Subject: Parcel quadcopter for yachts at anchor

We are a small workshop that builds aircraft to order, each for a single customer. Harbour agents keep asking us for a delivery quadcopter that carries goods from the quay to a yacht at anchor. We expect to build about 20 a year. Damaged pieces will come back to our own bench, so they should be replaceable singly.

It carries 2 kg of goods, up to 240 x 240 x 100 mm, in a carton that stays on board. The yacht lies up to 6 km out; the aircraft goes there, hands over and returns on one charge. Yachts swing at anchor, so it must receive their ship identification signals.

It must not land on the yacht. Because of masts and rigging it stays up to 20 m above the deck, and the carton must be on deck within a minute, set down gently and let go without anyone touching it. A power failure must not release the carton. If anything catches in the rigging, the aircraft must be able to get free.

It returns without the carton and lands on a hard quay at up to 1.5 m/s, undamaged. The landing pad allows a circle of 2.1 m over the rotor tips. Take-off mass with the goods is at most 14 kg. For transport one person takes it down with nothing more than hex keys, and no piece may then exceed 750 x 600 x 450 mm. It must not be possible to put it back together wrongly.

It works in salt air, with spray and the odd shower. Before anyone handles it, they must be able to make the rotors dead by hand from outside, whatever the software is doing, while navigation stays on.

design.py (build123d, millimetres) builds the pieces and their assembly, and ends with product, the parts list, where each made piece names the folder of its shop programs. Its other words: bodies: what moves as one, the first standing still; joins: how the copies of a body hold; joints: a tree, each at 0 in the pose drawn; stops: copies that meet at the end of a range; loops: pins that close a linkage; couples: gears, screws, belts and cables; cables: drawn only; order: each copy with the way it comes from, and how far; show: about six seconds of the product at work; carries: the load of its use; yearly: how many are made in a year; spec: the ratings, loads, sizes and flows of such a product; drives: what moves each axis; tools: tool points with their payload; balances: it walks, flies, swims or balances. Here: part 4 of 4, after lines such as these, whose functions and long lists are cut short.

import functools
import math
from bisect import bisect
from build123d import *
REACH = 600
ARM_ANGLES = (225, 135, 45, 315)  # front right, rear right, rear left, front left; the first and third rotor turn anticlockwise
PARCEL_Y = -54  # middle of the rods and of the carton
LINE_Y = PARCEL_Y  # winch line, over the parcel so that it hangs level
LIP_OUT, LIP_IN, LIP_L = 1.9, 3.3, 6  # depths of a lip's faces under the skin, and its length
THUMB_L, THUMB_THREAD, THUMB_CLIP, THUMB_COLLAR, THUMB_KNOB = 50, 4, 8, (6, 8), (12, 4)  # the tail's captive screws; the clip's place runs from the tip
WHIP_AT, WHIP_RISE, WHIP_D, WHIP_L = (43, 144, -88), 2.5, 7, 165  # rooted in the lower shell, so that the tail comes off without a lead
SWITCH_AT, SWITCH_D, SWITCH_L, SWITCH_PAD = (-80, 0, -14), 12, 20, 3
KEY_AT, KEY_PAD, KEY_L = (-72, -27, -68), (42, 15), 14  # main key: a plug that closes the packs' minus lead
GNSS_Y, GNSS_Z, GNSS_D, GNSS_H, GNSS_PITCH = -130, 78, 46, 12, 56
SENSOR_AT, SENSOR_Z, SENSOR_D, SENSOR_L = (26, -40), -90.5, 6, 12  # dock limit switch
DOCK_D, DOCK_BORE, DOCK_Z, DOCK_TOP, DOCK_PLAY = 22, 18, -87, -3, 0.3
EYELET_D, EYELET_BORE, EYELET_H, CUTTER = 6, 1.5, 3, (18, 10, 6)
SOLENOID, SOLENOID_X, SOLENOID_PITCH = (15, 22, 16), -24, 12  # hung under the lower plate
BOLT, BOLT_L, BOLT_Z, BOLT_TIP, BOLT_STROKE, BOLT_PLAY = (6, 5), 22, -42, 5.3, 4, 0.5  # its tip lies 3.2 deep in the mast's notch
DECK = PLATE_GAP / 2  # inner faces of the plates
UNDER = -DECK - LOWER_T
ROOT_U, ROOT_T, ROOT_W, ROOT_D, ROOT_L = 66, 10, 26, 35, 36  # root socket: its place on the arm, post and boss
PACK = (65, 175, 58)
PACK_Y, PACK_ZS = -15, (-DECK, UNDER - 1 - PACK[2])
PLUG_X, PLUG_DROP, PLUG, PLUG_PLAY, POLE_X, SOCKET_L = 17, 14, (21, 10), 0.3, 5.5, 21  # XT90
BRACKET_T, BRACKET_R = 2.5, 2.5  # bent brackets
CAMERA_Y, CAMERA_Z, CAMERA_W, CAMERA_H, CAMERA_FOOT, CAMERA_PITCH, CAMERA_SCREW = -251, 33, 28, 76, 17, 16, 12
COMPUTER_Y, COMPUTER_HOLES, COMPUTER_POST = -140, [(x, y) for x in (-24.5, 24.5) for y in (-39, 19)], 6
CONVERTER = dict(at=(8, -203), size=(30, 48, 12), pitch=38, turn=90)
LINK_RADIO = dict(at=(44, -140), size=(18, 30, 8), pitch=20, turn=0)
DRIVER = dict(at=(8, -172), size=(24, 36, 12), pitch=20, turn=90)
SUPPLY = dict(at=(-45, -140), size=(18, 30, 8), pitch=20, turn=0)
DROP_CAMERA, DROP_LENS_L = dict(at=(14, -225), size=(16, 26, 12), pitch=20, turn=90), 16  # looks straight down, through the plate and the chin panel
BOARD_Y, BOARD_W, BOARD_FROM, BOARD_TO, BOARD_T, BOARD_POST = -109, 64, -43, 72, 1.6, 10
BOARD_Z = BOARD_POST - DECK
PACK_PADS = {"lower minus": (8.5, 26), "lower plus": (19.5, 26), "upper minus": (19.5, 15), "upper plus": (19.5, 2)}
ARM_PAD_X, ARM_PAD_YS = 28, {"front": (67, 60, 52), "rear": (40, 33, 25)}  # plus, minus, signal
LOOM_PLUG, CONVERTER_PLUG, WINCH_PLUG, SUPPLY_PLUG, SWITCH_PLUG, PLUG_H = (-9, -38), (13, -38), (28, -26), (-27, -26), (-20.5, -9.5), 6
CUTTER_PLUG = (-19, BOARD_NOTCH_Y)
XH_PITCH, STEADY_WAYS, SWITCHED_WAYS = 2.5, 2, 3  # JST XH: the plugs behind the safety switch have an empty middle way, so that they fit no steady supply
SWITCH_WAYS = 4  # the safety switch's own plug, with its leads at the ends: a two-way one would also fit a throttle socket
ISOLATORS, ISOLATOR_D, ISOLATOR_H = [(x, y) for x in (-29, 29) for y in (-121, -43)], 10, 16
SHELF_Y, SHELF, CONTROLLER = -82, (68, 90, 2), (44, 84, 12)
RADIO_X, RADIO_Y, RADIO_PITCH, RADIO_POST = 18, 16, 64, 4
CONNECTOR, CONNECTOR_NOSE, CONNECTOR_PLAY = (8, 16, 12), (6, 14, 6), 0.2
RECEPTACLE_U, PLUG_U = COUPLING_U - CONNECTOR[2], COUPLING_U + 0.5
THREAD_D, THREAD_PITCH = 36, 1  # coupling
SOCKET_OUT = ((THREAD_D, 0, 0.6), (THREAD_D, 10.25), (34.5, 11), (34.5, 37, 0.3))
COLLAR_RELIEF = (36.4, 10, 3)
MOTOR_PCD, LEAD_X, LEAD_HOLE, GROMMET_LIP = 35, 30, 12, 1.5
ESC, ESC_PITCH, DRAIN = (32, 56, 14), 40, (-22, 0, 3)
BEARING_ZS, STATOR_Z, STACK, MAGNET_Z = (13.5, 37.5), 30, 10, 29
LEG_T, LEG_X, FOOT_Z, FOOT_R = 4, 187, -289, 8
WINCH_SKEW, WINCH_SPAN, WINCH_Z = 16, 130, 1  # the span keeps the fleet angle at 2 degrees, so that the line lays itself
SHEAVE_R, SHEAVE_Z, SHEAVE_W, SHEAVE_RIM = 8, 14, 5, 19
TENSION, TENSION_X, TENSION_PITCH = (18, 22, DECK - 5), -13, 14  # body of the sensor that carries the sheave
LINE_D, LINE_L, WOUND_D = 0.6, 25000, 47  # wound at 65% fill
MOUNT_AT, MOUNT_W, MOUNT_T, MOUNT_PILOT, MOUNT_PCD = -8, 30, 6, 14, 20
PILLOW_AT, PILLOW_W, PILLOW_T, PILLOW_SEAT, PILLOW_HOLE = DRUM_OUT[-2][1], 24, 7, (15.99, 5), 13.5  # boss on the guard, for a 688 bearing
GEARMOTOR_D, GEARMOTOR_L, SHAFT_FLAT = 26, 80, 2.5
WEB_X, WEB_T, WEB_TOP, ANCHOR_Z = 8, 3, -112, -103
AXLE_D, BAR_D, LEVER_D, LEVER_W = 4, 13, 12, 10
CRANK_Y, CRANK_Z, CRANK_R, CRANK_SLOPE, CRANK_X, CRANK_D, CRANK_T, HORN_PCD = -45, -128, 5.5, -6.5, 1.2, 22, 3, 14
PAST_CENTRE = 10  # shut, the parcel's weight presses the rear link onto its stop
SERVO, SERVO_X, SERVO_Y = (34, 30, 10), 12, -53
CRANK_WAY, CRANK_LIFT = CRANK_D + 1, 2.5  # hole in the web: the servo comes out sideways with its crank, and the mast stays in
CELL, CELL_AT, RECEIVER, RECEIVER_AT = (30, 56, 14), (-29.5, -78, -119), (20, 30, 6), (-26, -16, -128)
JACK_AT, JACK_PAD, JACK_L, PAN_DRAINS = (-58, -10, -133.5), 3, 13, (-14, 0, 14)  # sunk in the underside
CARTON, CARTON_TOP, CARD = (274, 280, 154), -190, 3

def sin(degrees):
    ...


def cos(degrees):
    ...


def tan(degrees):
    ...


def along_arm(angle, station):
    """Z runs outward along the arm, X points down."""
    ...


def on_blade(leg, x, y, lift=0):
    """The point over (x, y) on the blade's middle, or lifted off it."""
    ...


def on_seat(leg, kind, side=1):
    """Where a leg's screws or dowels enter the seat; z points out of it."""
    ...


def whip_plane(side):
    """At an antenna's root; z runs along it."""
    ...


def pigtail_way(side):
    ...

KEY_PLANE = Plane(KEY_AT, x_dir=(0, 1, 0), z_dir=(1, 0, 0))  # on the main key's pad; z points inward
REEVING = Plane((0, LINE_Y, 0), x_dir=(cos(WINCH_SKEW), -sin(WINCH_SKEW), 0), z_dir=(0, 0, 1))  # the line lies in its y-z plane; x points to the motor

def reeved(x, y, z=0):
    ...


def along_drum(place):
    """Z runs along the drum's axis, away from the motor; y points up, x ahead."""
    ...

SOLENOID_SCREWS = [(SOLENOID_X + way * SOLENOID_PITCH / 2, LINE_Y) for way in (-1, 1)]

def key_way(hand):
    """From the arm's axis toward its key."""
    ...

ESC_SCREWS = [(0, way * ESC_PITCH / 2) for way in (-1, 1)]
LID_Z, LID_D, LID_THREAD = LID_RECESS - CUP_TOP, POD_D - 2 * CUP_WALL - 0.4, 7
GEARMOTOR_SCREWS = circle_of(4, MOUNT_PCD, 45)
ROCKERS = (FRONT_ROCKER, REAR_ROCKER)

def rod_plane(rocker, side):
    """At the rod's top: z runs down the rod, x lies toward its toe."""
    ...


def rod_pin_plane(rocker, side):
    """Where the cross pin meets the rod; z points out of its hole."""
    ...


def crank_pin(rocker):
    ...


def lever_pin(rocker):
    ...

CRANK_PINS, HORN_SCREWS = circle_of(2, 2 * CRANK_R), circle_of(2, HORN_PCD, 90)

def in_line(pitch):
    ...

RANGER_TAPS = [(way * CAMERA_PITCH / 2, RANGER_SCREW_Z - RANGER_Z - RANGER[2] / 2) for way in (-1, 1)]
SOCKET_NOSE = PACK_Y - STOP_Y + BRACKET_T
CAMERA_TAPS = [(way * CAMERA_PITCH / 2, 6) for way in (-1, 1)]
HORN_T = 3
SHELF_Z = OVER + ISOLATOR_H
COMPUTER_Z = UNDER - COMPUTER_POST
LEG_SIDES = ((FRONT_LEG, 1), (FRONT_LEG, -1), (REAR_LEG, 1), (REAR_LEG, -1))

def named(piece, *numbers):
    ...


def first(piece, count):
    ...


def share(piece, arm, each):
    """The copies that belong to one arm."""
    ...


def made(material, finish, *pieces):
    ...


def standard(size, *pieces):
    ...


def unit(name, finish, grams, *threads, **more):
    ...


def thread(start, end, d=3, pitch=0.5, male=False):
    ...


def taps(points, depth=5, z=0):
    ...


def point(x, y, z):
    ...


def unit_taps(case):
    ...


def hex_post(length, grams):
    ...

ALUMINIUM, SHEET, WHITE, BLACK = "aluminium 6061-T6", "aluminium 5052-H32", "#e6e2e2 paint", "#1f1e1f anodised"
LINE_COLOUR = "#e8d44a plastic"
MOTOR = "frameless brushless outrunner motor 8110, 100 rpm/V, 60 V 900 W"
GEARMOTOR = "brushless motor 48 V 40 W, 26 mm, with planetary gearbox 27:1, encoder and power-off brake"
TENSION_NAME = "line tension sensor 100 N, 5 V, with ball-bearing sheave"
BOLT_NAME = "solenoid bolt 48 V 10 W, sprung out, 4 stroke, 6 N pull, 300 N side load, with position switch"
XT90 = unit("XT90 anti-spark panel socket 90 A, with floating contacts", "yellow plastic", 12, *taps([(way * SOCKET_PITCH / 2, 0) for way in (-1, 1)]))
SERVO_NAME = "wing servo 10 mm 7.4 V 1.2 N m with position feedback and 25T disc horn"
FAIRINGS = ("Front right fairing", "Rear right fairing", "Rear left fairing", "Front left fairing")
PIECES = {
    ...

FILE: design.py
    **made(ALUMINIUM, "#57555a anodised", "Motor bell", "Hub seat", "Hub clamp", "Clockwise motor bell", "Clockwise hub seat", "Clockwise hub clamp"),
    **made(ALUMINIUM, "aluminium", "Root socket", "Left longeron", "Right longeron", "Stub tube", "Arm socket", "Arm spigot", "Clockwise arm socket",
           "Clockwise arm spigot", "Motor base", "Gearmotor mount", "Drum guard", "Winch drum", "Latch crank", "Latch link"),
    **made("aluminium 7075-T6", BLACK, "Lower plate", "Front left leg", "Front right leg", "Rear left leg", "Rear right leg"),
    **made(SHEET, "aluminium", "Pack tray", "Pack stop", "Camera bracket"),
    **made("stainless steel 303", "stainless steel", "Motor shaft", "Gondola axle", "Lever pin"),
    **made("stainless steel 316", "stainless steel", "Fairlead"),
    **made("stainless steel 316", "blackened steel", "Front rod", "Rear rod"),
    **made("phenolic laminate", "black plastic", "Avionics shelf"),
    **made("foam", "black foam", "Pack pad", "Pack liner"),
    **made("FR4", "green", "Power board"),
    # screws in metal go in with medium thread locker; those of the hatches have a nylon patch
    **standard("ISO4762 M5x12 A4-80", "Leg screw", "Longeron screw"),
    **standard("ISO4762 M4x16 A4-80", "Lower root screw"),
    **standard("ISO7380 M4x10", "Root screw"),
    **standard("ISO7380 M4x8", "Motor screw"),
    **standard("ISO7380 M3x5", "Isolator screw", "Radio screw", "Controller screw", "Computer screw"),
    **standard("ISO7380 M3x6", "Upper stop screw", "Socket screw", "Board screw", "Camera screw", "Ranger screw", "Tension sensor screw", "Lid screw"),
    **standard("ISO7380 M3x8", "Nose screw", "Crown screw", "Lower stop screw", "Unit screw", "Camera bracket screw", "Dock screw", "Solenoid screw"),
    **standard("ISO7380 M3x10", "Gearmotor screw", "Winch screw", "Tray screw"),
    **standard("ISO10642 M3x10", "Shaft screw"),
    **standard("ISO4026 M2.5x3", "Collar lock screw"),
    **standard("TAPPING 2.9x13", "Shell screw"),
    **standard("ISO10642 M3x14", "Hub screw"),
    **standard("ISO10642 M3x6", "Crank screw"),
    **standard("ISO4026 M3x4", "Drum set screw"),
    **standard("TAPPING 2.9x9.5", "Receiver screw", "Hood screw", "Servo screw"),
    **standard("ISO2338 4x16", "Leg dowel"),
    **standard("ISO2338 3x8", "Winch dowel", "Dock key"),
    **standard("ISO2338 3x6", "Socket pin", "Key pin", "Spigot pin", "Cup pin"),
    **standard("ISO2338 3x5", "Crank pin", "Sleeve pin"),
    **standard("ISO2338 3x4", "Root pin"),
    **standard("ISO2338 2x12", "Rod pin"),
    **standard("CLINCH M3", "Tray nut", "Stop nut", "Camera nut"),
    **standard("STANDOFF M3x4", "Radio standoff"),
    **standard("BEARING 6900", "Motor bearing outer ring", "Motor bearing inner ring"),
    **standard("BEARING 688", "Drum bearing outer ring", "Drum bearing inner ring"),
    **standard("DIN6799 8", "Shaft clip"),
    **standard("DIN6799 3.2", "Axle clip"),
    **standard("DIN6799 2.3", "Lever clip", "Tail screw clip"),
    **standard("ISO4035 M8x1", "Charging socket nut"),
    **{insert: {"bought": "INSERT M3x4"} for insert in ("Nose insert", "Tail insert", "Crown insert")},
    "Dock magnet": {"bought": "MAGNET 6x3"},
    "Charging socket": {"bought": "JACK 5.5x2.1"},
    "Arm seal": {"bought": "ORING 24x1.5", "material": "rubber EPDM"},
    "Board standoff": hex_post(BOARD_POST, 1.8),
    "Computer standoff": hex_post(COMPUTER_POST, 1.2),
    "Tail screw": unit("captive knurled thumb screw M3 x 50, with clip groove", "stainless steel", 8, thread((0, 0, -THUMB_L), (0, 0, THUMB_CLIP - THUMB_L - 1), male=True)),
    "Safety switch": unit("sealed latching push switch 60 V 2 A, two poles in parallel, flat head, M12 x 0.75", "stainless steel", 7, thread((0, 0, -15), (0, 0, 0), SWITCH_D, 0.75, male=True)),
    "Switch nut": unit("panel nut M12 x 0.75, 14 across flats", "brass", 1, thread((0, 0, 0), (0, 0, 2), SWITCH_D, 0.75)),
    "Shaft shim": unit("shim washer 10 x 13 x 0.5", "stainless steel", 0.2),
    "Bearing spring": unit("wave spring washer 10.2 x 13, 1.2 free, 20 N at 0.5", "stainless steel", 0.1),
    "Lead grommet": unit("grommet for a 12 hole in a 2 panel", "black rubber", 0.6, material="rubber EPDM"),
    "Stator": unit(MOTOR, "copper", 140),
    "Magnet ring": unit(MOTOR, "steel", 62),
    "Anticlockwise propeller": unit("carbon propeller 26 x 8.5 anticlockwise, drilled on a 16 circle", "#2c3038 plastic", 66),
    "Clockwise propeller": unit("carbon propeller 26 x 8.5 clockwise, drilled on an 18 circle", "#2c3038 plastic", 66),
    "Speed controller": unit("brushless speed controller 80 V 60 A, potted", "black plastic", 60, *taps(ESC_SCREWS)),
    "Arm fuse": unit("fuse 25 A 60 V DC, 10 x 3 x 3, for soldering", "white ceramic", 0.3),
    "Arm receptacle": unit("blind-mate connector, socket with floating insert, 2 x 30 A and 2 signal pins", "yellow plastic", 3),
    "Arm plug": unit("blind-mate connector, plug, 2 x 30 A and 2 signal pins", "yellow plastic", 3),
    "Battery pack": unit("lithium polymer battery 6S 22.2 V 10 Ah in a hard case with guide groove and pull loop, with protection board, thermistor and XT90 plug", "#2a4f8f plastic", 1357),
    "Pack socket": XT90,
    "Main key socket": XT90,
    "Main key": unit("XT90 loop key 90 A, a bridged plug with a grip", "red plastic", 12),
    "Flight controller": unit("flight controller 5 V 2.5 W with gyros, barometer and two supply inputs", "dark grey plastic", 35),
    "Companion computer": unit("single-board computer 5 V 6 W with heat sink", "green plastic", 60),
    "Camera": unit("camera module 5 V 1 W", "black plastic", 18, *taps(CAMERA_TAPS)),
    "Drop camera": unit("camera module 5 V 1 W, 60 degree lens", "black plastic", 9, *unit_taps(DROP_CAMERA)),
    "Range finder": unit("laser range sensor 5 V 0.5 W, 40 m, first and last return", "black plastic", 12, *taps(RANGER_TAPS)),
    "Satellite receiver": unit("GNSS receiver with compass 5 V 0.5 W", "black plastic", 25),
    "Telemetry radio": unit("telemetry and control radio 868 MHz 5 V 2 W", "grey plastic", 20),
    "Gondola link radio": unit("radio transceiver 2.4 GHz 5 V 0.5 W with built-in antenna", "grey plastic", 6, *unit_taps(LINK_RADIO)),
    "Ship identification receiver": unit("AIS receiver 162 MHz 5 V 0.5 W", "grey plastic", 20),
    "Antenna": unit("helical whip antenna with coaxial pigtail and MMCX plug", "black rubber", 10),
    "DC converter": unit("DC converter 80 V to 5 V 5 A", "aluminium", 45, *unit_taps(CONVERTER)),
    "Flight supply": unit("DC converter 80 V to 5 V 3 A", "aluminium", 10, *unit_taps(SUPPLY)),
    "Winch driver": unit("four-quadrant brushless motor driver 80 V 5 A, with isolated bus, encoder and switch inputs, and brake and solenoid outputs", "aluminium", 18, *unit_taps(DRIVER)),
    "Isolator": unit("waisted silicone gel mount 10 x 16, 0.3 N/mm, M3 female both ends", "black rubber", 2, *taps([(0, 0)], 4), *taps([(0, 0)], -4, ISOLATOR_H)),
    "Gearmotor": unit(GEARMOTOR, "steel", 190, *taps(GEARMOTOR_SCREWS, -6)),
    "Gearmotor shaft": unit(GEARMOTOR, "steel", 7),
    "Wound line": unit("braided polyethylene line 0.6 mm, 25 m, breaks at 400 N", LINE_COLOUR, 7, material="cord"),
    "Tension sensor": unit(TENSION_NAME, "aluminium", 20, *taps([(TENSION_X, y) for _, y in in_line(TENSION_PITCH)], -5, DECK - SHEAVE_Z)),
    "Tension sheave": unit(TENSION_NAME, "aluminium", 3),
    "Line eyelet": unit("ceramic line eyelet 6 x 3, bore 1.5", "white ceramic", 0.5),
    "Line cutter": unit("hot-wire line cutter 60 V 20 W with its own switch and an isolated logic input", "red plastic", 4),
    "Dock solenoid": unit(BOLT_NAME, "zinc steel", 30, *taps([(0, x) for x, _ in SOLENOID_SCREWS], -5, UNDER)),
    "Dock bolt": unit(BOLT_NAME, "stainless steel", 5),
    "Dock limit switch": unit("Hall proximity sensor 6 x 12, 5 V", "black plastic", 2),
    "Latch servo": unit(SERVO_NAME, "dark grey plastic", 28),
    "Servo horn": unit(SERVO_NAME, "aluminium", 3, *taps(HORN_SCREWS, -HORN_T)),
    "Gondola battery": unit("lithium polymer battery 2S 7.4 V 0.8 Ah with protection board and thermistor", "#2a4f8f plastic", 42),
    "Gondola receiver": unit("radio transceiver 2.4 GHz 7.4 V with one PWM output and one analogue input, reporting that and its battery voltage", "grey plastic", 4),
    "Carton": unit("die-cut corrugated carton 274 x 280 x 154, with a one-ply slotted lid and two folded ledges", "#b5977b paint", 200, material="card", prop=True),
    "Carton tape": unit("packing tape 44 wide", "#c9b0a8 plastic", 1, flexible=True, prop=True),
}
PIECES["Collar"]["threads"] = [thread((0, 0, 0), (0, 0, COLLAR_RELIEF[1]), THREAD_D, THREAD_PITCH)]
PIECES["Arm socket"]["threads"] = PIECES["Clockwise arm socket"]["threads"] = [thread((0, 0, 0), (0, 0, SOCKET_OUT[1][1]), THREAD_D, THREAD_PITCH, male=True)]

ARMS = (1, 2, 3, 4)
HANDED = {"Propeller": ("Anticlockwise propeller", "Clockwise propeller"), "Arm socket": ("Arm socket", "Clockwise arm socket"), "Arm spigot": ("Arm spigot", "Clockwise arm spigot"),
          "Motor bell": ("Motor bell", "Clockwise motor bell"), "Hub seat": ("Hub seat", "Clockwise hub seat"), "Hub clamp": ("Hub clamp", "Clockwise hub clamp")}
LEGS = ("Front left leg-1", "Front right leg-1", "Rear left leg-1", "Rear right leg-1")
RODS = first("Front rod", 2) + first("Rear rod", 2)
ROCKER_COPIES = ("Front rocker-1", "Rear rocker-1")


def of_arm(piece, k):
    """That arm's copy of a piece; the odd arms turn anticlockwise."""
    return f"{HANDED[piece][1 - k % 2]}-{(k + 1) // 2}" if piece in HANDED else f"{piece}-{k}"


BODIES = {
    "frame": ["Lower plate-1"],
    **{f"rotor {k}": [of_arm(piece, k) for piece in ("Motor bell", "Magnet ring", "Motor shaft", "Bearing spring", "Shaft shim", "Shaft clip", "Shaft screw", "Hub seat", "Propeller", "Hub clamp")]
       + named("Motor bearing inner ring", k, k + 4) + share("Hub screw", k, 4) for k in ARMS},
    "drum": ["Winch drum-1", "Gearmotor shaft-1", "Drum set screw-1", "Wound line-1", "Drum bearing inner ring-1"],
    "sheave": ["Tension sheave-1"],
    "dock bolt": ["Dock bolt-1"],
    "main key": ["Main key-1"],
    "gondola": ["Gondola pan-1", "Gondola hood-1", "Dock mast-1", "Dock magnet-1", "Latch servo-1", "Gondola battery-1", "Gondola receiver-1", "Charging socket-1", "Charging socket nut-1"]
               + first("Hood screw", 4) + first("Servo screw", 3) + first("Gondola axle", 4) + first("Axle clip", 4),
    "crank": ["Latch crank-1", "Servo horn-1"] + first("Crank pin", 2) + first("Crank screw", 2),
    "front link": ["Latch link-1"],
    "rear link": ["Latch link-2"],
    "front rocker": ["Front rocker-1", "Lever pin-1", "Lever clip-1"] + RODS[:2] + named("Rod pin", 1, 2),
    "rear rocker": ["Rear rocker-1", "Lever pin-2", "Lever clip-2"] + RODS[2:] + named("Rod pin", 3, 4),
    "carton": ["Carton-1", "Carton tape-1"],
}

ARM_JOINS = (
    ("Stub tube", "Root socket", "glue"), ("Root pin", "Root socket", "press"), ("Arm socket", "Stub tube", "glue"),
    ("Socket pin", "Arm socket", "press"), ("Key pin", "Arm socket", "press"), ("Receptacle bush", "Stub tube", "glue"), ("Arm receptacle", "Receptacle bush", "glue"),
    ("Plug bush", "Arm spigot", "glue"), ("Arm plug", "Plug bush", "glue"),
    ("Arm spigot", "Arm tube", "glue"), ("Spigot pin", "Arm spigot", "press"), ("End sleeve", "Arm tube", "glue"), ("Sleeve pin", "End sleeve", "press"),
    ("End sleeve", "Motor cup", "glue"), ("Cup pin", "Motor cup", "press"), ("Stator", "Motor base", "glue"), ("Magnet ring", "Motor bell", "glue"),
    ("Motor shaft", "Motor bell", "press"), ("Shaft clip", "Motor shaft", "snap"),
    # the cross pins go in with their joint's adhesive, which cures in a jig that holds the motor deck level to the key
    ("Root pin", "Stub tube", "glue"), ("Socket pin", "Stub tube", "glue"), ("Spigot pin", "Arm tube", "glue"), ("Sleeve pin", "Arm tube", "glue"), ("Cup pin", "End sleeve", "glue"),
)
JOINS = [
    *([of_arm(a, k), of_arm(b, k), how] for a, b, how in ARM_JOINS for k in ARMS),
    *([f"{fairing}-1", f"Stub tube-{k}", "glue"] for k, fairing in zip(ARMS, FAIRINGS)),
    *([f"Motor bearing outer ring-{n}", f"Motor base-{k}", "press"] for k in ARMS for n in (k, k + 4)),
    # removable retaining compound keeps the inner rings from creeping; it cures while the spring holds the preload
    *([f"Motor bearing inner ring-{n}", f"Motor shaft-{k}", "glue"] for k in ARMS for n in (k, k + 4)),
    *([dowel, f"{hand} longeron-1", "press"] for hand, legs in (("Left", (1, 3)), ("Right", (2, 4))) for k in legs for dowel in share("Leg dowel", k, 2)),
    *([dowel, block, "press"] for k, block in enumerate(("Gearmotor mount-1", "Drum guard-1"), 1) for dowel in share("Winch dowel", k, 2)),
    *([post, "Upper plate-1", "press"] for post in first("Radio standoff", 4)),
    *([nut, "Pack tray-1", "press"] for nut in first("Tray nut", 4)),
    *([nut, f"Pack stop-{k}", "press"] for k in (1, 2) for nut in share("Stop nut", k, 2)),
    *([nut, "Camera bracket-1", "press"] for nut in first("Camera nut", 2)),
    # the knurled inserts are melted in
    *([insert, shell, "press"] for shell, inserts in (("Lower shell-1", first("Tail insert", 2)), ("Upper shell-1", first("Crown insert", 4)), ("Nose-1", ["Nose insert-1"])) for insert in inserts),
    *([whip, "Lower shell-1", "glue"] for whip in first("Antenna", 2)),
    *([f"Tail screw clip-{k}", f"Tail screw-{k}", "snap"] for k in (1, 2)),
    *([f"{piece}-1", "Dock guide-1", "glue"] for piece in ("Line eyelet", "Line cutter", "Fairlead", "Dock key")), ["Dock limit switch-1", "Lower shell-1", "glue"],
    ["Ranger shroud-1", "Range finder-1", "glue"],
    *([fuse, "Power board-1", "glue"] for fuse in first("Arm fuse", 4)),  # soldered
    ["Visor-1", "Nose-1", "glue"], ["Chin panel-1", "Nose-1", "glue"], ["Nose-1", "Upper shell-1", "snap"],  # the catches only place it; its screw holds it
    ["Pack pad-1", "Tail-1", "glue"], ["Pack liner-1", "Upper plate-1", "glue"], ["Pack liner-2", "Lower plate-1", "glue"],
    ["Pack rail-1", "Lower plate-1", "glue"], ["Pack rail-2", "Pack tray-1", "glue"],
    ["Wound line-1", "Winch drum-1", "linked"], ["Drum bearing outer ring-1", "Drum guard-1", "press"], ["Drum bearing inner ring-1", "Winch drum-1", "press"],
    ["Dock magnet-1", "Gondola hood-1", "glue"], ["Dock mast-1", "Gondola pan-1", "glue"],  # bonded between the webs, so that it has no play on its axles
    # on double-sided foam tape
    ["Flight controller-1", "Avionics shelf-1", "glue"], ["Gondola battery-1", "Gondola pan-1", "glue"], ["Gondola receiver-1", "Gondola pan-1", "glue"],
    *([f"Axle clip-{k}", f"Gondola axle-{k}", "snap"] for k in (1, 2, 3, 4)),
    *([f"Lever clip-{k}", f"Lever pin-{k}", "snap"] for k in (1, 2)),
    *([f"Rod pin-{k + 1}", ROCKER_COPIES[k // 2], "glue"] for k in range(4)),
    *([rod, piece, "glue"] for k, rod in enumerate(RODS) for piece in (ROCKER_COPIES[k // 2], f"Rod pin-{k + 1}")),
    *([pin, "Latch crank-1", "press"] for pin in first("Crank pin", 2)),
    ["Carton tape-1", "Carton-1", "glue"],
]

UP, DOWN, AFT, AHEAD, LEFT, RIGHT = [0, 0, 1], [0, 0, -1], [0, 1, 0], [0, -1, 0], [1, 0, 0], [-1, 0, 0]
TO_MOTOR, TO_PILLOW, TO_SHEAVE = ([round(v, 4) for v in way] for way in (REEVING.x_dir, -REEVING.x_dir, REEVING.y_dir))
LATCH_TURN, DROP = 90 + PAST_CENTRE, 300
JOINTS = [
    *({"name": f"rotor {k}", "type": "hinge", "on": "frame", "moves": f"rotor {k}", "at": point(REACH * cos(angle), REACH * sin(angle), STATOR_Z), "axis": UP if k % 2 else DOWN}
      for k, angle in zip(ARMS, ARM_ANGLES)),
    {"name": "winch", "type": "hinge", "on": "frame", "moves": "drum", "at": point(*along_drum(PILLOW_AT).origin), "axis": TO_PILLOW, "after": {"dock bolt": BOLT_STROKE}},
    {"name": "sheave", "type": "hinge", "on": "frame", "moves": "sheave", "at": point(*reeved(0, -SHEAVE_R, SHEAVE_Z)), "axis": TO_PILLOW},
    {"name": "line", "type": "cord", "on": "frame", "moves": "gondola", "at": point(0, LINE_Y, SHEAVE_Z), "axis": DOWN, "range": [0, LINE_L], "after": {"dock bolt": BOLT_STROKE}},
    {"name": "dock bolt", "type": "slide", "on": "frame", "moves": "dock bolt", "at": point(SOLENOID_X, LINE_Y, BOLT_Z), "axis": RIGHT, "range": [0, BOLT_STROKE]},
    # the grip of its contacts holds it, until it is pulled right out
    {"name": "main key", "type": "slide", "on": "frame", "moves": "main key", "at": point(*KEY_AT), "axis": RIGHT, "range": [0, 20],
     "comes_out": True, "holds_by": ["Main key-1", "Main key socket-1"]},
    {"name": "latch", "type": "hinge", "on": "gondola", "moves": "crank", "at": point(SERVO_X + 4, CRANK_Y, CRANK_Z), "axis": LEFT, "range": [0, LATCH_TURN]},
    *(joint for end, rocker in zip(("front", "rear"), ROCKERS) for joint in (
        {"name": f"{end} link", "type": "hinge", "on": "crank", "moves": f"{end} link", "at": point(0, *crank_pin(rocker)), "axis": LEFT},
        {"name": f"{end} rocker", "type": "hinge", "on": "gondola", "moves": f"{end} rocker", "at": point(0, *rocker["pivot"]), "axis": LEFT})),
    {"name": "parcel", "type": "slide", "on": "gondola", "moves": "carton", "at": point(0, PARCEL_Y, CARTON_TOP), "axis": DOWN, "range": [0, DROP],
     "after": {"latch": LATCH_TURN}, "comes_out": True, "holds_by": ["Front rod-1", "Carton-1"]},
]


def put(copies, way, travel=30):
    return {"put": [copies] if isinstance(copies, str) else list(copies), "from": [round(v, 4) for v in way], "travel": travel}


def start(copy):
    return {"put": [copy]}


def group(name, steps, way, travel):
    return [{"group": name, "steps": steps}, put("@" + name, way, travel)]


def outward(k):
    return [cos(ARM_ANGLES[k - 1]), sin(ARM_ANGLES[k - 1]), 0]


def inward(k):
    return [-v for v in outward(k)]


def key_side(k):
    arm = along_arm(ARM_ANGLES[k - 1], 0)
    return arm.from_local_coords(key_way(1 if k % 2 else -1))


def pack_stop_steps(k, screw):
    return group(f"pack stop {k}", [start(f"Pack stop-{k}"), put(share("Stop nut", k, 2), DOWN), put(f"Pack socket-{k}", AHEAD), put(share("Socket screw", k, 2), AFT)], DOWN, 70) + [put(first(screw, 2), UP)]


def arm_steps(k):
    """An arm is built aside, with its motor, and plugged in."""
    bearing = lambda n: [f"Motor bearing outer ring-{n}", f"Motor bearing inner ring-{n}"]
    motor = [
        start(f"Motor base-{k}"), put(bearing(k), DOWN), put(bearing(k + 4), UP), put(f"Stator-{k}", UP),
        *group(f"bell {k}", [start(of_arm("Motor bell", k)), put(f"Motor shaft-{k}", DOWN, 50), put(f"Magnet ring-{k}", DOWN), put(f"Bearing spring-{k}", DOWN, 50)], UP, 50),
        put(f"Shaft shim-{k}", DOWN), put(f"Shaft clip-{k}", inward(k), 20),
    ]
    return group(f"arm {k}", [
        start(of_arm("Arm spigot", k)), {"put": [f"Arm seal-{k}"], "in_place": "opened"},  # stretched over the spigot
        put(f"Plug bush-{k}", outward(k), 60), put(f"Arm plug-{k}", inward(k)), put(f"Arm tube-{k}", outward(k), 40), put(f"Spigot pin-{k}", DOWN),
        put(f"Collar-{k}", outward(k), 220), put(f"End sleeve-{k}", outward(k), 40), put(f"Sleeve pin-{k}", DOWN), put(f"Motor cup-{k}", outward(k)), put(f"Cup pin-{k}", UP),
        put(f"Lead grommet-{k}", UP),
        *group(f"motor {k}", motor, UP, 20), put(share("Motor screw", k, 4), DOWN, 40),
        *group(f"lid {k}", [start(f"Cup lid-{k}"), put(f"Speed controller-{k}", UP), put(share("Controller screw", k, 2), DOWN)], DOWN, 30), put(share("Lid screw", k, 4), DOWN),
    ], outward(k), 50) + [put(f"Collar lock screw-{k}", DOWN)]


def leg_steps():
    for k, (leg, side) in enumerate(LEG_SIDES):
        yield put(LEGS[k], Vector(side, 0, on_blade(leg, 1, 0).Z - on_blade(leg, 0, 0).Z).normalized(), 60)
        for piece in ("Leg dowel", "Leg screw"):
            yield put(share(piece, k + 1, 2), on_seat(leg, "screws", side)[0].z_dir, 90)


def gondola_steps():
    yield start("Gondola pan-1")
    for k, rocker in enumerate(ROCKER_COPIES, 1):
        yield from group(f"rocker {k}", [start(rocker), put(f"Latch link-{k}", AFT if k == 1 else AHEAD), put(f"Lever pin-{k}", RIGHT), put(f"Lever clip-{k}", UP, 8)], UP, 70)
    yield put("Dock mast-1", UP)
    yield put(first("Gondola axle", 4), RIGHT, 26)
    yield put(first("Axle clip", 4), UP)
    yield {"group": "servo", "steps": [{"put": ["Latch servo-1", "Servo horn-1"]}, *group("crank", [start("Latch crank-1"), put(first("Crank pin", 2), RIGHT)], RIGHT, 20),
                                       put(first("Crank screw", 2), RIGHT)]}
    yield {"put": ["@servo"], "path": [[2.5, 0, 0], [10, 0, CRANK_LIFT], [3, 0, 6], [0, 0, 60]]}
    yield put(first("Servo screw", 3), UP)
    for k, (rocker, side) in enumerate((rocker, side) for rocker in ROCKERS for side in (-1, 1)):
        yield put(RODS[k], rod_plane(rocker, side).z_dir, 60)
        yield put(f"Rod pin-{k + 1}", rod_pin_plane(rocker, side).z_dir, 20)
    yield put("Charging socket-1", DOWN)
    yield put(["Charging socket nut-1", "Gondola battery-1", "Gondola receiver-1"], UP, 50)
    yield from group("hood", [start("Gondola hood-1"), put("Dock magnet-1", UP)], UP, 100)
    yield put(first("Hood screw", 4), UP, 50)


ORDER = [
    start("Lower plate-1"),
    put(first("Board standoff", 4) + ["Pack rail-1"], UP), put(first("Computer standoff", 4) + ["Pack liner-2"], DOWN),
    *group("dock", [start("Dock guide-1"), put("Dock key-1", AHEAD), put("Fairlead-1", DOWN), put("Line eyelet-1", UP), put("Line cutter-1", UP)], DOWN, 70), put(first("Dock screw", 2), DOWN),
    put(["Dock solenoid-1", "Dock bolt-1"], RIGHT, 60), put(first("Solenoid screw", 2), UP),
    put(["Left longeron-1", "Right longeron-1"], DOWN), put(first("Longeron screw", 8), UP),
    *group("tray", [start("Pack tray-1"), put(first("Tray nut", 4), DOWN), put("Pack rail-2", UP, 70)], DOWN, 70), put(first("Pack guide", 2), UP), put(first("Tray screw", 4), UP),
    *pack_stop_steps(2, "Lower stop screw"),
    put(["Winch driver-1", "Flight supply-1", "Drop camera-1"], UP), put(named("Unit screw", *range(5, 11)), DOWN),
    put(["DC converter-1", "Gondola link radio-1"], DOWN), put(first("Unit screw", 4), UP),
    *group("winch", [
        start("Gearmotor mount-1"), put(share("Winch dowel", 1, 2), DOWN), put(["Gearmotor-1", "Gearmotor shaft-1"], TO_MOTOR), put(first("Gearmotor screw", 4), TO_PILLOW), put("Winch drum-1", TO_PILLOW),
        put("Drum set screw-1", -REEVING.y_dir), {"put": ["Wound line-1"], "in_place": "wound"},
        *group("guard", [start("Drum guard-1"), put(share("Winch dowel", 2, 2), DOWN), put(["Drum bearing outer ring-1", "Drum bearing inner ring-1"], TO_MOTOR)], TO_PILLOW, 30)], UP, 70),
    put(first("Winch screw", 4), DOWN),
    *group("camera", [start("Camera bracket-1"), put(first("Camera nut", 2), UP), put(["Camera-1", "Range finder-1"], AHEAD), put(first("Camera screw", 2) + first("Ranger screw", 2), AFT),
                      put("Ranger shroud-1", DOWN)], UP, 30), put(first("Camera bracket screw", 2), DOWN),
    put("Companion computer-1", DOWN), put(first("Computer screw", 4), DOWN),
    *group("power board", [start("Power board-1"), put(first("Arm fuse", 4), UP)], UP, 90), put(first("Board screw", 4), UP),
    put(first("Root socket", 4), UP), put(first("Lower root screw", 8), DOWN),
    *group("upper deck", [
        start("Upper plate-1"), put(first("Radio standoff", 4), DOWN), put("Pack liner-1", DOWN), *pack_stop_steps(1, "Upper stop screw"),
        put(["Tension sensor-1", "Tension sheave-1"], DOWN), put(first("Tension sensor screw", 2), UP),
        put(first("Isolator", 4), UP), put(first("Isolator screw", 4), DOWN), put("Avionics shelf-1", UP), put(named("Isolator screw", 5, 6, 7, 8), UP),
        put(["Flight controller-1", "Telemetry radio-1", "Ship identification receiver-1"], UP), put(first("Radio screw", 4), UP)], UP, 60),
    put(first("Root screw", 8), UP),
    *(step for k in ARMS for step in (put(f"Stub tube-{k}", outward(k), 50), put(f"Root pin-{k}", UP))),
    *group("lower shell", [
        start("Lower shell-1"), put(first("Tail insert", 2), AFT), put("Dock limit switch-1", UP), put("Main key socket-1", LEFT), put(share("Socket screw", 3, 2), RIGHT),
        put(first("Antenna", 2), whip_plane(1).z_dir, 40)], DOWN, 120),
    put(first("Shell screw", 4), UP), put("Safety switch-1", RIGHT), put("Switch nut-1", LEFT, 20),
    *leg_steps(),
    *group("upper shell", [start("Upper shell-1"), put(named("Crown insert", 1, 2), AHEAD), put(named("Crown insert", 3, 4), AFT),
                           put("Satellite receiver-1", DOWN, 100), put(first("Receiver screw", 2), DOWN)], UP, 80),
    put(named("Crown screw", 1, 2), AHEAD), put(named("Crown screw", 3, 4), AFT),
    *(step for k in ARMS for step in (put(f"{FAIRINGS[k - 1]}-1", outward(k), 230), put(f"Receptacle bush-{k}", outward(k)), put(f"Arm receptacle-{k}", outward(k)),
                                       put(of_arm("Arm socket", k), outward(k)), put(f"Socket pin-{k}", UP), put(f"Key pin-{k}", key_side(k)))),
    *(step for k in ARMS for step in arm_steps(k)),
    put(first("Battery pack", 2), AFT, 200),
    {"group": "tail", "steps": [start("Tail-1"), put("Pack pad-1", AHEAD), put(first("Tail screw", 2), AFT, 60), put("Tail screw clip-1", LEFT, 12), put("Tail screw clip-2", RIGHT, 12)]},
    {"put": ["@tail"], "path": [[0, LIP_L + 1, 0], [0, WHIP_L, round(WHIP_L * tan(WHIP_RISE), 2)]]},
    *group("nose", [start("Nose-1"), put("Visor-1", AHEAD, 70), {"put": ["Chin panel-1"], "path": [[0, 12, 26], [0, 140, 0]]}, put("Nose insert-1", DOWN)], AHEAD, 140), put("Nose screw-1", DOWN),
    {"group": "gondola", "steps": list(gondola_steps())}, {**put("@gondola", DOWN, 110), "aside": {"Dock bolt-1": [-BOLT_STROKE, 0, 0]}},
    *(step for k in ARMS for step in (put(of_arm("Hub seat", k), UP), put(of_arm("Propeller", k), UP), put(of_arm("Hub clamp", k), UP), put(share("Hub screw", k, 4) + [f"Shaft screw-{k}"], UP))),
    {"group": "carton", "steps": [start("Carton-1"), put("Carton tape-1", UP, 80)]},
    put("@carton", DOWN),  # the servo opens the latch for this step and shuts it after
    put("Main key-1", RIGHT),
]

# The fuselage is vented and drained, not sealed: the power board is varnished and the speed controllers are potted.
# Rails
#   44.4 V (50.4 V charged), 80 A peak: two 6S packs in series on the power board, through its shunt.
#     The main key, pulled from outside, opens the packs' minus lead: nothing is live without it.
#     The safety switch alone opens the board's MOSFETs, and no program can override it. That cuts the four speed controllers, the winch driver
#     and the line cutter; the winch's brake closes, the dock bolt stays out and the avionics stay on. Its two poles lie in parallel.
#   44.4 V, 1.5 A, switched: winch driver, behind its own 3 A fuse and a three-way plug. When lowering it feeds back into the packs.
#   44.4 V, 0.5 A, switched: line cutter, behind its own 1 A fuse and a three-way plug.
#   5 V 3 A: flight supply, behind its own 1 A fuse, for the flight controller and its sensors and radios only.
#   5 V 5 A (computer, and the flight controller's second input): DC converter, behind a 3 A fuse.
#   7.4 V 3 A: the gondola's own battery; the charging socket's break contact cuts the receiver off while a plug is in.
# Drivers and inputs
#   Rotor motors, 19 A peak each: 60 A speed controller in the pod, three phase leads. Each controller has two 16 AWG wires
#     and an isolated signal pair from the power board, through the arm's keyed connector; in the tubes they lie in braided sleeving.
#     A 25 A fuse on the board guards each arm's plus wire.
#   Winch motor, 1.5 A peak, with its brake and encoder: winch driver, one multicore lead; isolated bus from the flight controller.
#     Dock limit switch (a Hall sensor, tripped by the gondola's magnet): input of that driver.
#     Dock solenoid, 0.2 A, and its position switch: output and input of that driver, one four-core lead. To lower, the winch lifts the mast off the bolt
#     and the solenoid draws it; once the bolt is in again the winch slacks the line, which carries nothing in cruise.
#   Tension sensor: input of the flight controller, heeded only while the gondola is out, in a hover, where the line carries 26 N.
#     Over 50 N it pays the line out, and if the pull stays it fires the cutter by an isolated line of its own.
#   Latch servo, 2 A peak: gondola receiver, four-core lead (minus, plus, command, position). The flight controller commands it,
#     and reads the crank's angle back, through the gondola link radio.
#   Current and voltage sense and the four throttle signals: loom from the power board to the flight controller.
#   Satellite receiver, range finder, radios and AIS receiver: 5 V and data from the flight controller; both cameras: from the computer.
RED, DARK, GREY = "red silicone", "black silicone", "grey plastic"
BOARD_TOP = BOARD_Z + BOARD_T


def cable(d, finish, *corners, body="frame"):
    """A cable along straight runs, with its corners rounded at four diameters where there is room."""
    points = [Vector(corner) for corner in corners]
    runs = [b - a for a, b in zip(points, points[1:])]
    cuts = [0, *(4 * d * tan(a.get_angle(b) / 2) for a, b in zip(runs, runs[1:])), 0]
    room = [min(1, run.length / max(a + b, 1)) for run, a, b in zip(runs, cuts, cuts[1:])]
    cuts = [cut * min(room[max(k - 1, 0):k + 1]) for k, cut in enumerate(cuts)]
    through = []
    for k, run in enumerate(runs):
        way = run.normalized()
        ends = [points[k] + way * cuts[k], points[k + 1] - way * cuts[k + 1]]
        through += [[body, point(*end), [round(v, 3) for v in way]] for end in ends[:1 + ((ends[1] - ends[0]).length > 0.5)]]
    return {"d": d, "finish": finish, "through": through}


def on_board(pad, z=BOARD_TOP):
    return pad[0], BOARD_Y + pad[1], z


def pack_leads():
    for (name, pad), pole in zip(PACK_PADS.items(), (-1, 1, -1, 1)):
        lower = name.startswith("lower")
        z = PACK_ZS[lower] + PACK[2] - PLUG_DROP
        terminal, end = (PLUG_X + pole * POLE_X, PACK_Y - PLUG[0] - 0.5, z), on_board(pad, BOARD_Z if lower else BOARD_TOP)
        if lower and pole < 0:  # round the dock guide to the main key, and back
            aft, ahead = (KEY_PLANE.from_local_coords((way * POLE_X, 0, BRACKET_T + SOCKET_L - SOCKET_NOSE)) for way in (1, -1))
            yield cable(5.3, DARK, terminal, (DOCK_D / 2 + 4, LINE_Y, z), (DOCK_D / 2 + 4, -74, -60), (-22, -74, aft.Z), (-22, aft.Y, aft.Z), aft)
            yield cable(5.3, DARK, ahead, (-32, ahead.Y, ahead.Z), (-32, end[1], -66), on_board(pad, -62), end)
        else:
            yield cable(5.3, RED if pole > 0 else DARK, terminal, on_board(pad, z), end)


def from_plug(plug, ways, turn, z, way):
    """The two leads of a plug on the power board: up to that height, and on by a way that is given for each lead's offset."""
    for x, colour in ((-XH_PITCH / 2, RED), (XH_PITCH / 2, DARK)):
        pin = (plug[0] + x * (ways - 1) * cos(turn), plug[1] + x * (ways - 1) * sin(turn))
        yield cable(1.6, colour, on_board(pin, BOARD_TOP + PLUG_H), on_board(pin, z), *way(x))


def arm_cables(angle):
    side, front = math.copysign(1, cos(angle)), sin(angle) < 0

    def in_arm(station, lane=0, z=0):
        """Lane: sideways, away from the fuselage's middle plane."""
        return Vector(station * cos(angle) + side * lane * abs(sin(angle)), station * sin(angle) - math.copysign(1, sin(angle)) * lane * abs(cos(angle)), z)

    wires = ((3.2, RED, 3.6, -2, 14), (3.2, DARK, -3.6, -2, 19), (2, GREY, 0, 4, 23))  # diameter, colour, lane, height, height over the board
    for (d, colour, lane, z, arch), pad_y in zip(wires, ARM_PAD_YS["front" if front else "rear"]):
        pad = (side * ARM_PAD_X, pad_y)
        way_in = [in_arm(ROOT_U - (1 if front else 4), lane, z)]
        if not front:
            beside = way_in[0].X - side * 3
            way_in = [(beside, -38, arch), (beside, way_in[0].Y - 5, z)]
        yield cable(d, colour, on_board(pad, BOARD_TOP + (0 if lane else PLUG_H)), on_board(pad, z + 2 if front else arch), *way_in, in_arm(RECEPTACLE_U - 50, lane, z), in_arm(RECEPTACLE_U - 10, lane), in_arm(RECEPTACLE_U, lane))
        back = PLUG_U + CONNECTOR[2]
        yield cable(d, colour, in_arm(back, lane), in_arm(back + 10, lane), in_arm(back + 50, lane, z), in_arm(REACH - ESC[0] / 2, lane, min(z, 1)))
    for lane, colour in ((-2.6, RED), (0, "yellow silicone"), (2.6, DARK)):
        z = LID_Z + ESC[2] / 2
        yield cable(2.5, colour, in_arm(REACH + ESC[0] / 2, lane, z), in_arm(REACH + LEAD_X, lane, z), in_arm(REACH + LEAD_X, lane, STATOR_Z - 2.5))


FC_FRONT, FC_REAR, FC_Z = SHELF_Y - CONTROLLER[1] / 2, SHELF_Y + CONTROLLER[1] / 2, SHELF_Z + SHELF[2] + CONTROLLER[2] / 2
FC_SIDE, COMPUTER_SIDE = CONTROLLER[0] / 2, 25.5
CONVERTER_START, CONVERTER_END = (CONVERTER["at"][0] + way * CONVERTER["size"][1] / 2 for way in (-1, 1))
DRIVER_END, DRIVER_TOP, SUPPLY_TOP = DRIVER["at"][0] + DRIVER["size"][1] / 2, DRIVER["size"][2] - DECK, SUPPLY["size"][2] - DECK
DRIVER_REAR, DROP_CAMERA_TOP = DRIVER["at"][1] + DRIVER["size"][0] / 2, DROP_CAMERA["size"][2] - DECK
MOTOR_LEAD = along_drum(MOUNT_AT - GEARMOTOR_L + 18).origin
CUTTER_FRONT, CUTTER_Z = LINE_Y - CUTTER[1] / 2, DOCK_TOP + CUTTER[2] / 2
JACK_TOP = JACK_AT[2] + JACK_L
# Ties, and the spiral wrap where cables cross the plates' edges, are left undrawn
CABLES = [
    *pack_leads(),
    *(wire for angle in ARM_ANGLES for wire in arm_cables(angle)),
    # power board to flight controller, safety switch, converter, winch driver, flight supply and line cutter
    cable(3.6, GREY, on_board(LOOM_PLUG, BOARD_TOP + PLUG_H), on_board(LOOM_PLUG, 5), (-4, -140, 22), (-4, -140, FC_Z), (-4, FC_FRONT, FC_Z)),
    *(cable(1.2, colour, *(on_board((SWITCH_PLUG[0] + x * (SWITCH_WAYS - 1) * XH_PITCH / 2, SWITCH_PLUG[1]), up) for up in (BOARD_TOP + PLUG_H, -6)), (-14 + x, -80, -6), (-14 + x, -26 + x, -6),
            (-50 + x, -26 + x, z), (-50 + x, 0, z), (SWITCH_AT[0] + SWITCH_L, 0, z)) for x, z, colour in ((-1, SWITCH_AT[2] - 4, RED), (1, SWITCH_AT[2], DARK))),
    *from_plug(CONVERTER_PLUG, STEADY_WAYS, 0, 0, lambda x: ((46 + x, -171, 0), (46 + x, -171, -43), (44 - x, x - 202, -43), (CONVERTER_END, x - 202, -43))),
    *from_plug(WINCH_PLUG, SWITCHED_WAYS, 270, -5, lambda x: ((20 + x, -166, -5), (20 + x, -166, DRIVER_TOP))),
    *from_plug(SUPPLY_PLUG, STEADY_WAYS, 270, -5, lambda x: ((-45, -132 - x, -5), (-45, -132 - x, SUPPLY_TOP))),
    *from_plug(CUTTER_PLUG, SWITCHED_WAYS, 90, CUTTER_Z, lambda x: ((-CUTTER[0] / 2, LINE_Y + 2 * x, CUTTER_Z),)),
    # flight supply to flight controller; converter to flight controller and computer
    cable(2, RED, (-45, -148, SUPPLY_TOP), (-45, -148, FC_Z), (-18, -140, FC_Z), (-18, FC_FRONT, FC_Z)),
    cable(2, RED, (CONVERTER_END, -191, -40), (49, -191, -40), (49, -191, 30), (14, -140, FC_Z), (14, FC_FRONT, FC_Z)),
    cable(2.5, RED, (CONVERTER_START, -205, -40), (-36, -205, -40), (-36, -112, -47), (-COMPUTER_SIDE, -112, -47)),
    # winch driver to gearmotor, dock limit switch and dock solenoid
    cable(3, DARK, (DRIVER_END, -177, -23), (MOTOR_LEAD.X + 2, -177, -23), (MOTOR_LEAD.X, MOTOR_LEAD.Y, -23), (MOTOR_LEAD.X, MOTOR_LEAD.Y, WINCH_Z - GEARMOTOR_D / 2)),
    cable(1.6, GREY, (DRIVER_END, -164, -23), (39, -164, -23), (39, -164, -50), (31, -140, -56), (31, -70, -64), (*SENSOR_AT, -66), (*SENSOR_AT, SENSOR_Z + SENSOR_L)),
    cable(2, GREY, (-7, DRIVER_REAR, -24), (-7, -148, -24), (-9, -132, -36.5), (-12, -95, -36.5), (SOLENOID_X, -78, BOLT_Z), (SOLENOID_X, LINE_Y - SOLENOID[0] / 2, BOLT_Z)),
    # flight controller to winch driver, tension sensor, line cutter, range finder, computer, satellite receiver and radios
    cable(2, GREY, (4, FC_FRONT, FC_Z), (4, -138, FC_Z), (4, -138, 20), (6, -168, 0), (6, -168, DRIVER_TOP)),
    cable(2, GREY, (-FC_SIDE, -100, FC_Z), (-40, -100, FC_Z), (-40, -100, SHEAVE_Z), reeved(TENSION_X, -36, SHEAVE_Z), reeved(TENSION_X, -SHEAVE_R - TENSION[1] / 2, SHEAVE_Z)),
    cable(1.6, GREY, (-2, -92, FC_Z - CONTROLLER[2] / 2), (-2, -92, CUTTER_Z), (-2, CUTTER_FRONT, CUTTER_Z)),
    cable(2, GREY, (-11, FC_FRONT, FC_Z), (-11, -150, FC_Z), (-3, -232, 30), (-3, -236, -2), (-3, CAMERA_Y, -2)),
    cable(2.5, GREY, (9, FC_FRONT, FC_Z), (9, -137, FC_Z), (9.5, -155.5, 10), (9.5, -155.5, COMPUTER_Z)),
    cable(2.5, GREY, (0, -90, FC_Z + CONTROLLER[2] / 2), (0, -90, 70), (0, -120, 70), (0, -120, GNSS_Z)),
    cable(1.6, GREY, (FC_SIDE, -117, FC_Z), (44, -117, FC_Z), (49, -163, -5), (49, -163, -39), (49, LINK_RADIO["at"][1] - LINK_RADIO["size"][1] / 2, -39)),
    *(cable(2, colour, (side * x, FC_REAR, FC_Z), (side * x, -32, FC_Z), (side * x, -19, 43), (side * x, RADIO_Y - 27, 43)) for side in (-1, 1) for x, colour in ((7, RED), (11, GREY))),
    # cameras and antennas
    cable(2, DARK, (2, CAMERA_Y, 26), (2, -230, 26), (0, -155.5, 26), (0, -155.5, COMPUTER_Z)),
    cable(2, DARK, (*DROP_CAMERA["at"], DROP_CAMERA_TOP), (*DROP_CAMERA["at"], 20), (14, -155.5, 20), (14, -155.5, COMPUTER_Z)),
    *(cable(1.8, DARK, (side * 27, RADIO_Y + 27, 40), (side * 27, 54, 40), (side * 38, 75, 35), (side * 45, 100, 24), (side * 54, 138, -8), (side * 54, 138, -40),
            (side * 38, 138, -62), *(whip_plane(side).offset(1).origin + pigtail_way(side) * run for run in (10, 1.5))) for side in (-1, 1)),
    # gondola
    cable(1.4, RED, (-30, CELL_AT[1] + CELL[1] / 2, -116), (-30, -44, -116), (-30, -35, -125), (-30, RECEIVER_AT[1] - RECEIVER[1] / 2, -125), body="gondola"),
    *(cable(1.4, colour, (JACK_AT[0] + x, JACK_AT[1] - 1, JACK_TOP), (JACK_AT[0] + x, JACK_AT[1] - 1, -112), (JACK_AT[0] + x, x - 56, -112), (CELL_AT[0] - CELL[0] / 2, x - 56, -112), body="gondola")
      for x, colour in ((-1.5, RED), (1.5, DARK))),
    cable(1.4, DARK, (JACK_AT[0], JACK_AT[1] + 2, JACK_TOP), (JACK_AT[0], JACK_AT[1] + 2, -112), (-32, JACK_AT[1] + 2, -112), (-32, JACK_AT[1] + 2, RECEIVER_AT[2] + RECEIVER[2]), body="gondola"),
    *(cable(1.2, colour, (-24, y, RECEIVER_AT[2] + RECEIVER[2]), (-24, y, -108.5), (48 + y, y, -108.5), (48 + y, y, CRANK_Z), (48 + y, SERVO_Y + SERVO[1] / 2, CRANK_Z), body="gondola")
      for y, colour in ((-19, DARK), (-17.5, RED), (-16, "yellow silicone"), (-14.5, GREY))),
    # winch line: from the drum over the sheave, through eyelet, fairlead and mast, to the gondola's anchor pin
    {"d": LINE_D, "finish": LINE_COLOUR, "through": [
        *(["frame", point(*reeved(0, -SHEAVE_R - back, z)), TO_SHEAVE] for back, z in ((WINCH_SPAN, WINCH_Z + WOUND_D / 2), (0, SHEAVE_Z + SHEAVE_R))),
        ["frame", point(0, LINE_Y, SHEAVE_Z), DOWN], ["gondola", point(0, LINE_Y, ANCHOR_Z + AXLE_D / 2), DOWN]]},
]


def flying(step, **moves):
    return {"move": {**{f"rotor {k}": 1440 * step for k in ARMS}, **moves}, "seconds": 1.2, "steady": True}


LANDING = 200  # newtons on each foot, touching down at 1.5 m/s
FULL_THRUST = 56  # newtons, each rotor; hovering with the parcel takes 30.5 N and 1 N m
LINE_PER_DEGREE = round(math.pi * (WOUND_D - LINE_D) / 360, 3)
product = {
    "name": "Parcel quadcopter with winched gondola",
    "yearly": 20,
    "pieces": PIECES,
    "bodies": BODIES,
    "joins": JOINS,
    "joints": JOINTS,
    "loops": [{"between": [f"{end} link", f"{end} rocker"], "at": point(0, *lever_pin(rocker)), "axis": LEFT} for end, rocker in zip(("front", "rear"), ROCKERS)],
    "stops": [{"joint": "latch", "at": 0, "between": ["Latch link-2", "Gondola pan-1"]}],
    # the ratio is that of the top layer; it falls to 0.23 on the bare drum
    "couples": [{"follows": "line", "drive": "winch", "ratio": LINE_PER_DEGREE, "drum": "Winch drum-1"}],
    "drives": [
        *({"joint": f"rotor {k}", "by": [f"Stator-{k}", f"Magnet ring-{k}"], "rated": 1.2, "peak": 1.8, "speed": 3800 * 6} for k in ARMS),
        {"joint": "winch", "by": ["Gearmotor-1", "Gearmotor shaft-1"], "rated": 0.75, "peak": 1.2, "speed": 360 * 6, "brake": True},
        {"joint": "dock bolt", "by": ["Dock solenoid-1", "Dock bolt-1"], "rated": 6, "peak": 6, "speed": 100},
        {"joint": "latch", "by": ["Latch servo-1", "Servo horn-1"], "rated": 0.4, "peak": 1.2, "speed": 400},
    ],
    "tools": [{"on": "Gondola pan-1", "at": point(0, PARCEL_Y, CARTON_TOP - CARTON[2] / 2), "payload_kg": 2}],
    "carries": [{"on": RODS, "newtons": 20}],
    "balances": True,
    "cables": CABLES,
    "order": ORDER,
    "show": [flying(1, **{"dock bolt": BOLT_STROKE}), flying(2, winch=DROP / LINE_PER_DEGREE, sheave=math.degrees(DROP / SHEAVE_R)), flying(3, latch=LATCH_TURN),
             flying(4, winch=0, sheave=0, parcel=DROP), flying(5, **{"dock bolt": 0})],
    "spec": {"grams": 10000, "volts": 44.4, "loads": [
        *({"on": f"Motor base-{k}", "newtons": FULL_THRUST, "way": UP} for k in ARMS),
        *({"on": copy, "newtons": LANDING, "way": UP, "at": point(side * LEG_X, sum(leg["foot"]) / 2, FOOT_Z)} for copy, (leg, side) in zip(LEGS, LEG_SIDES))]},
}
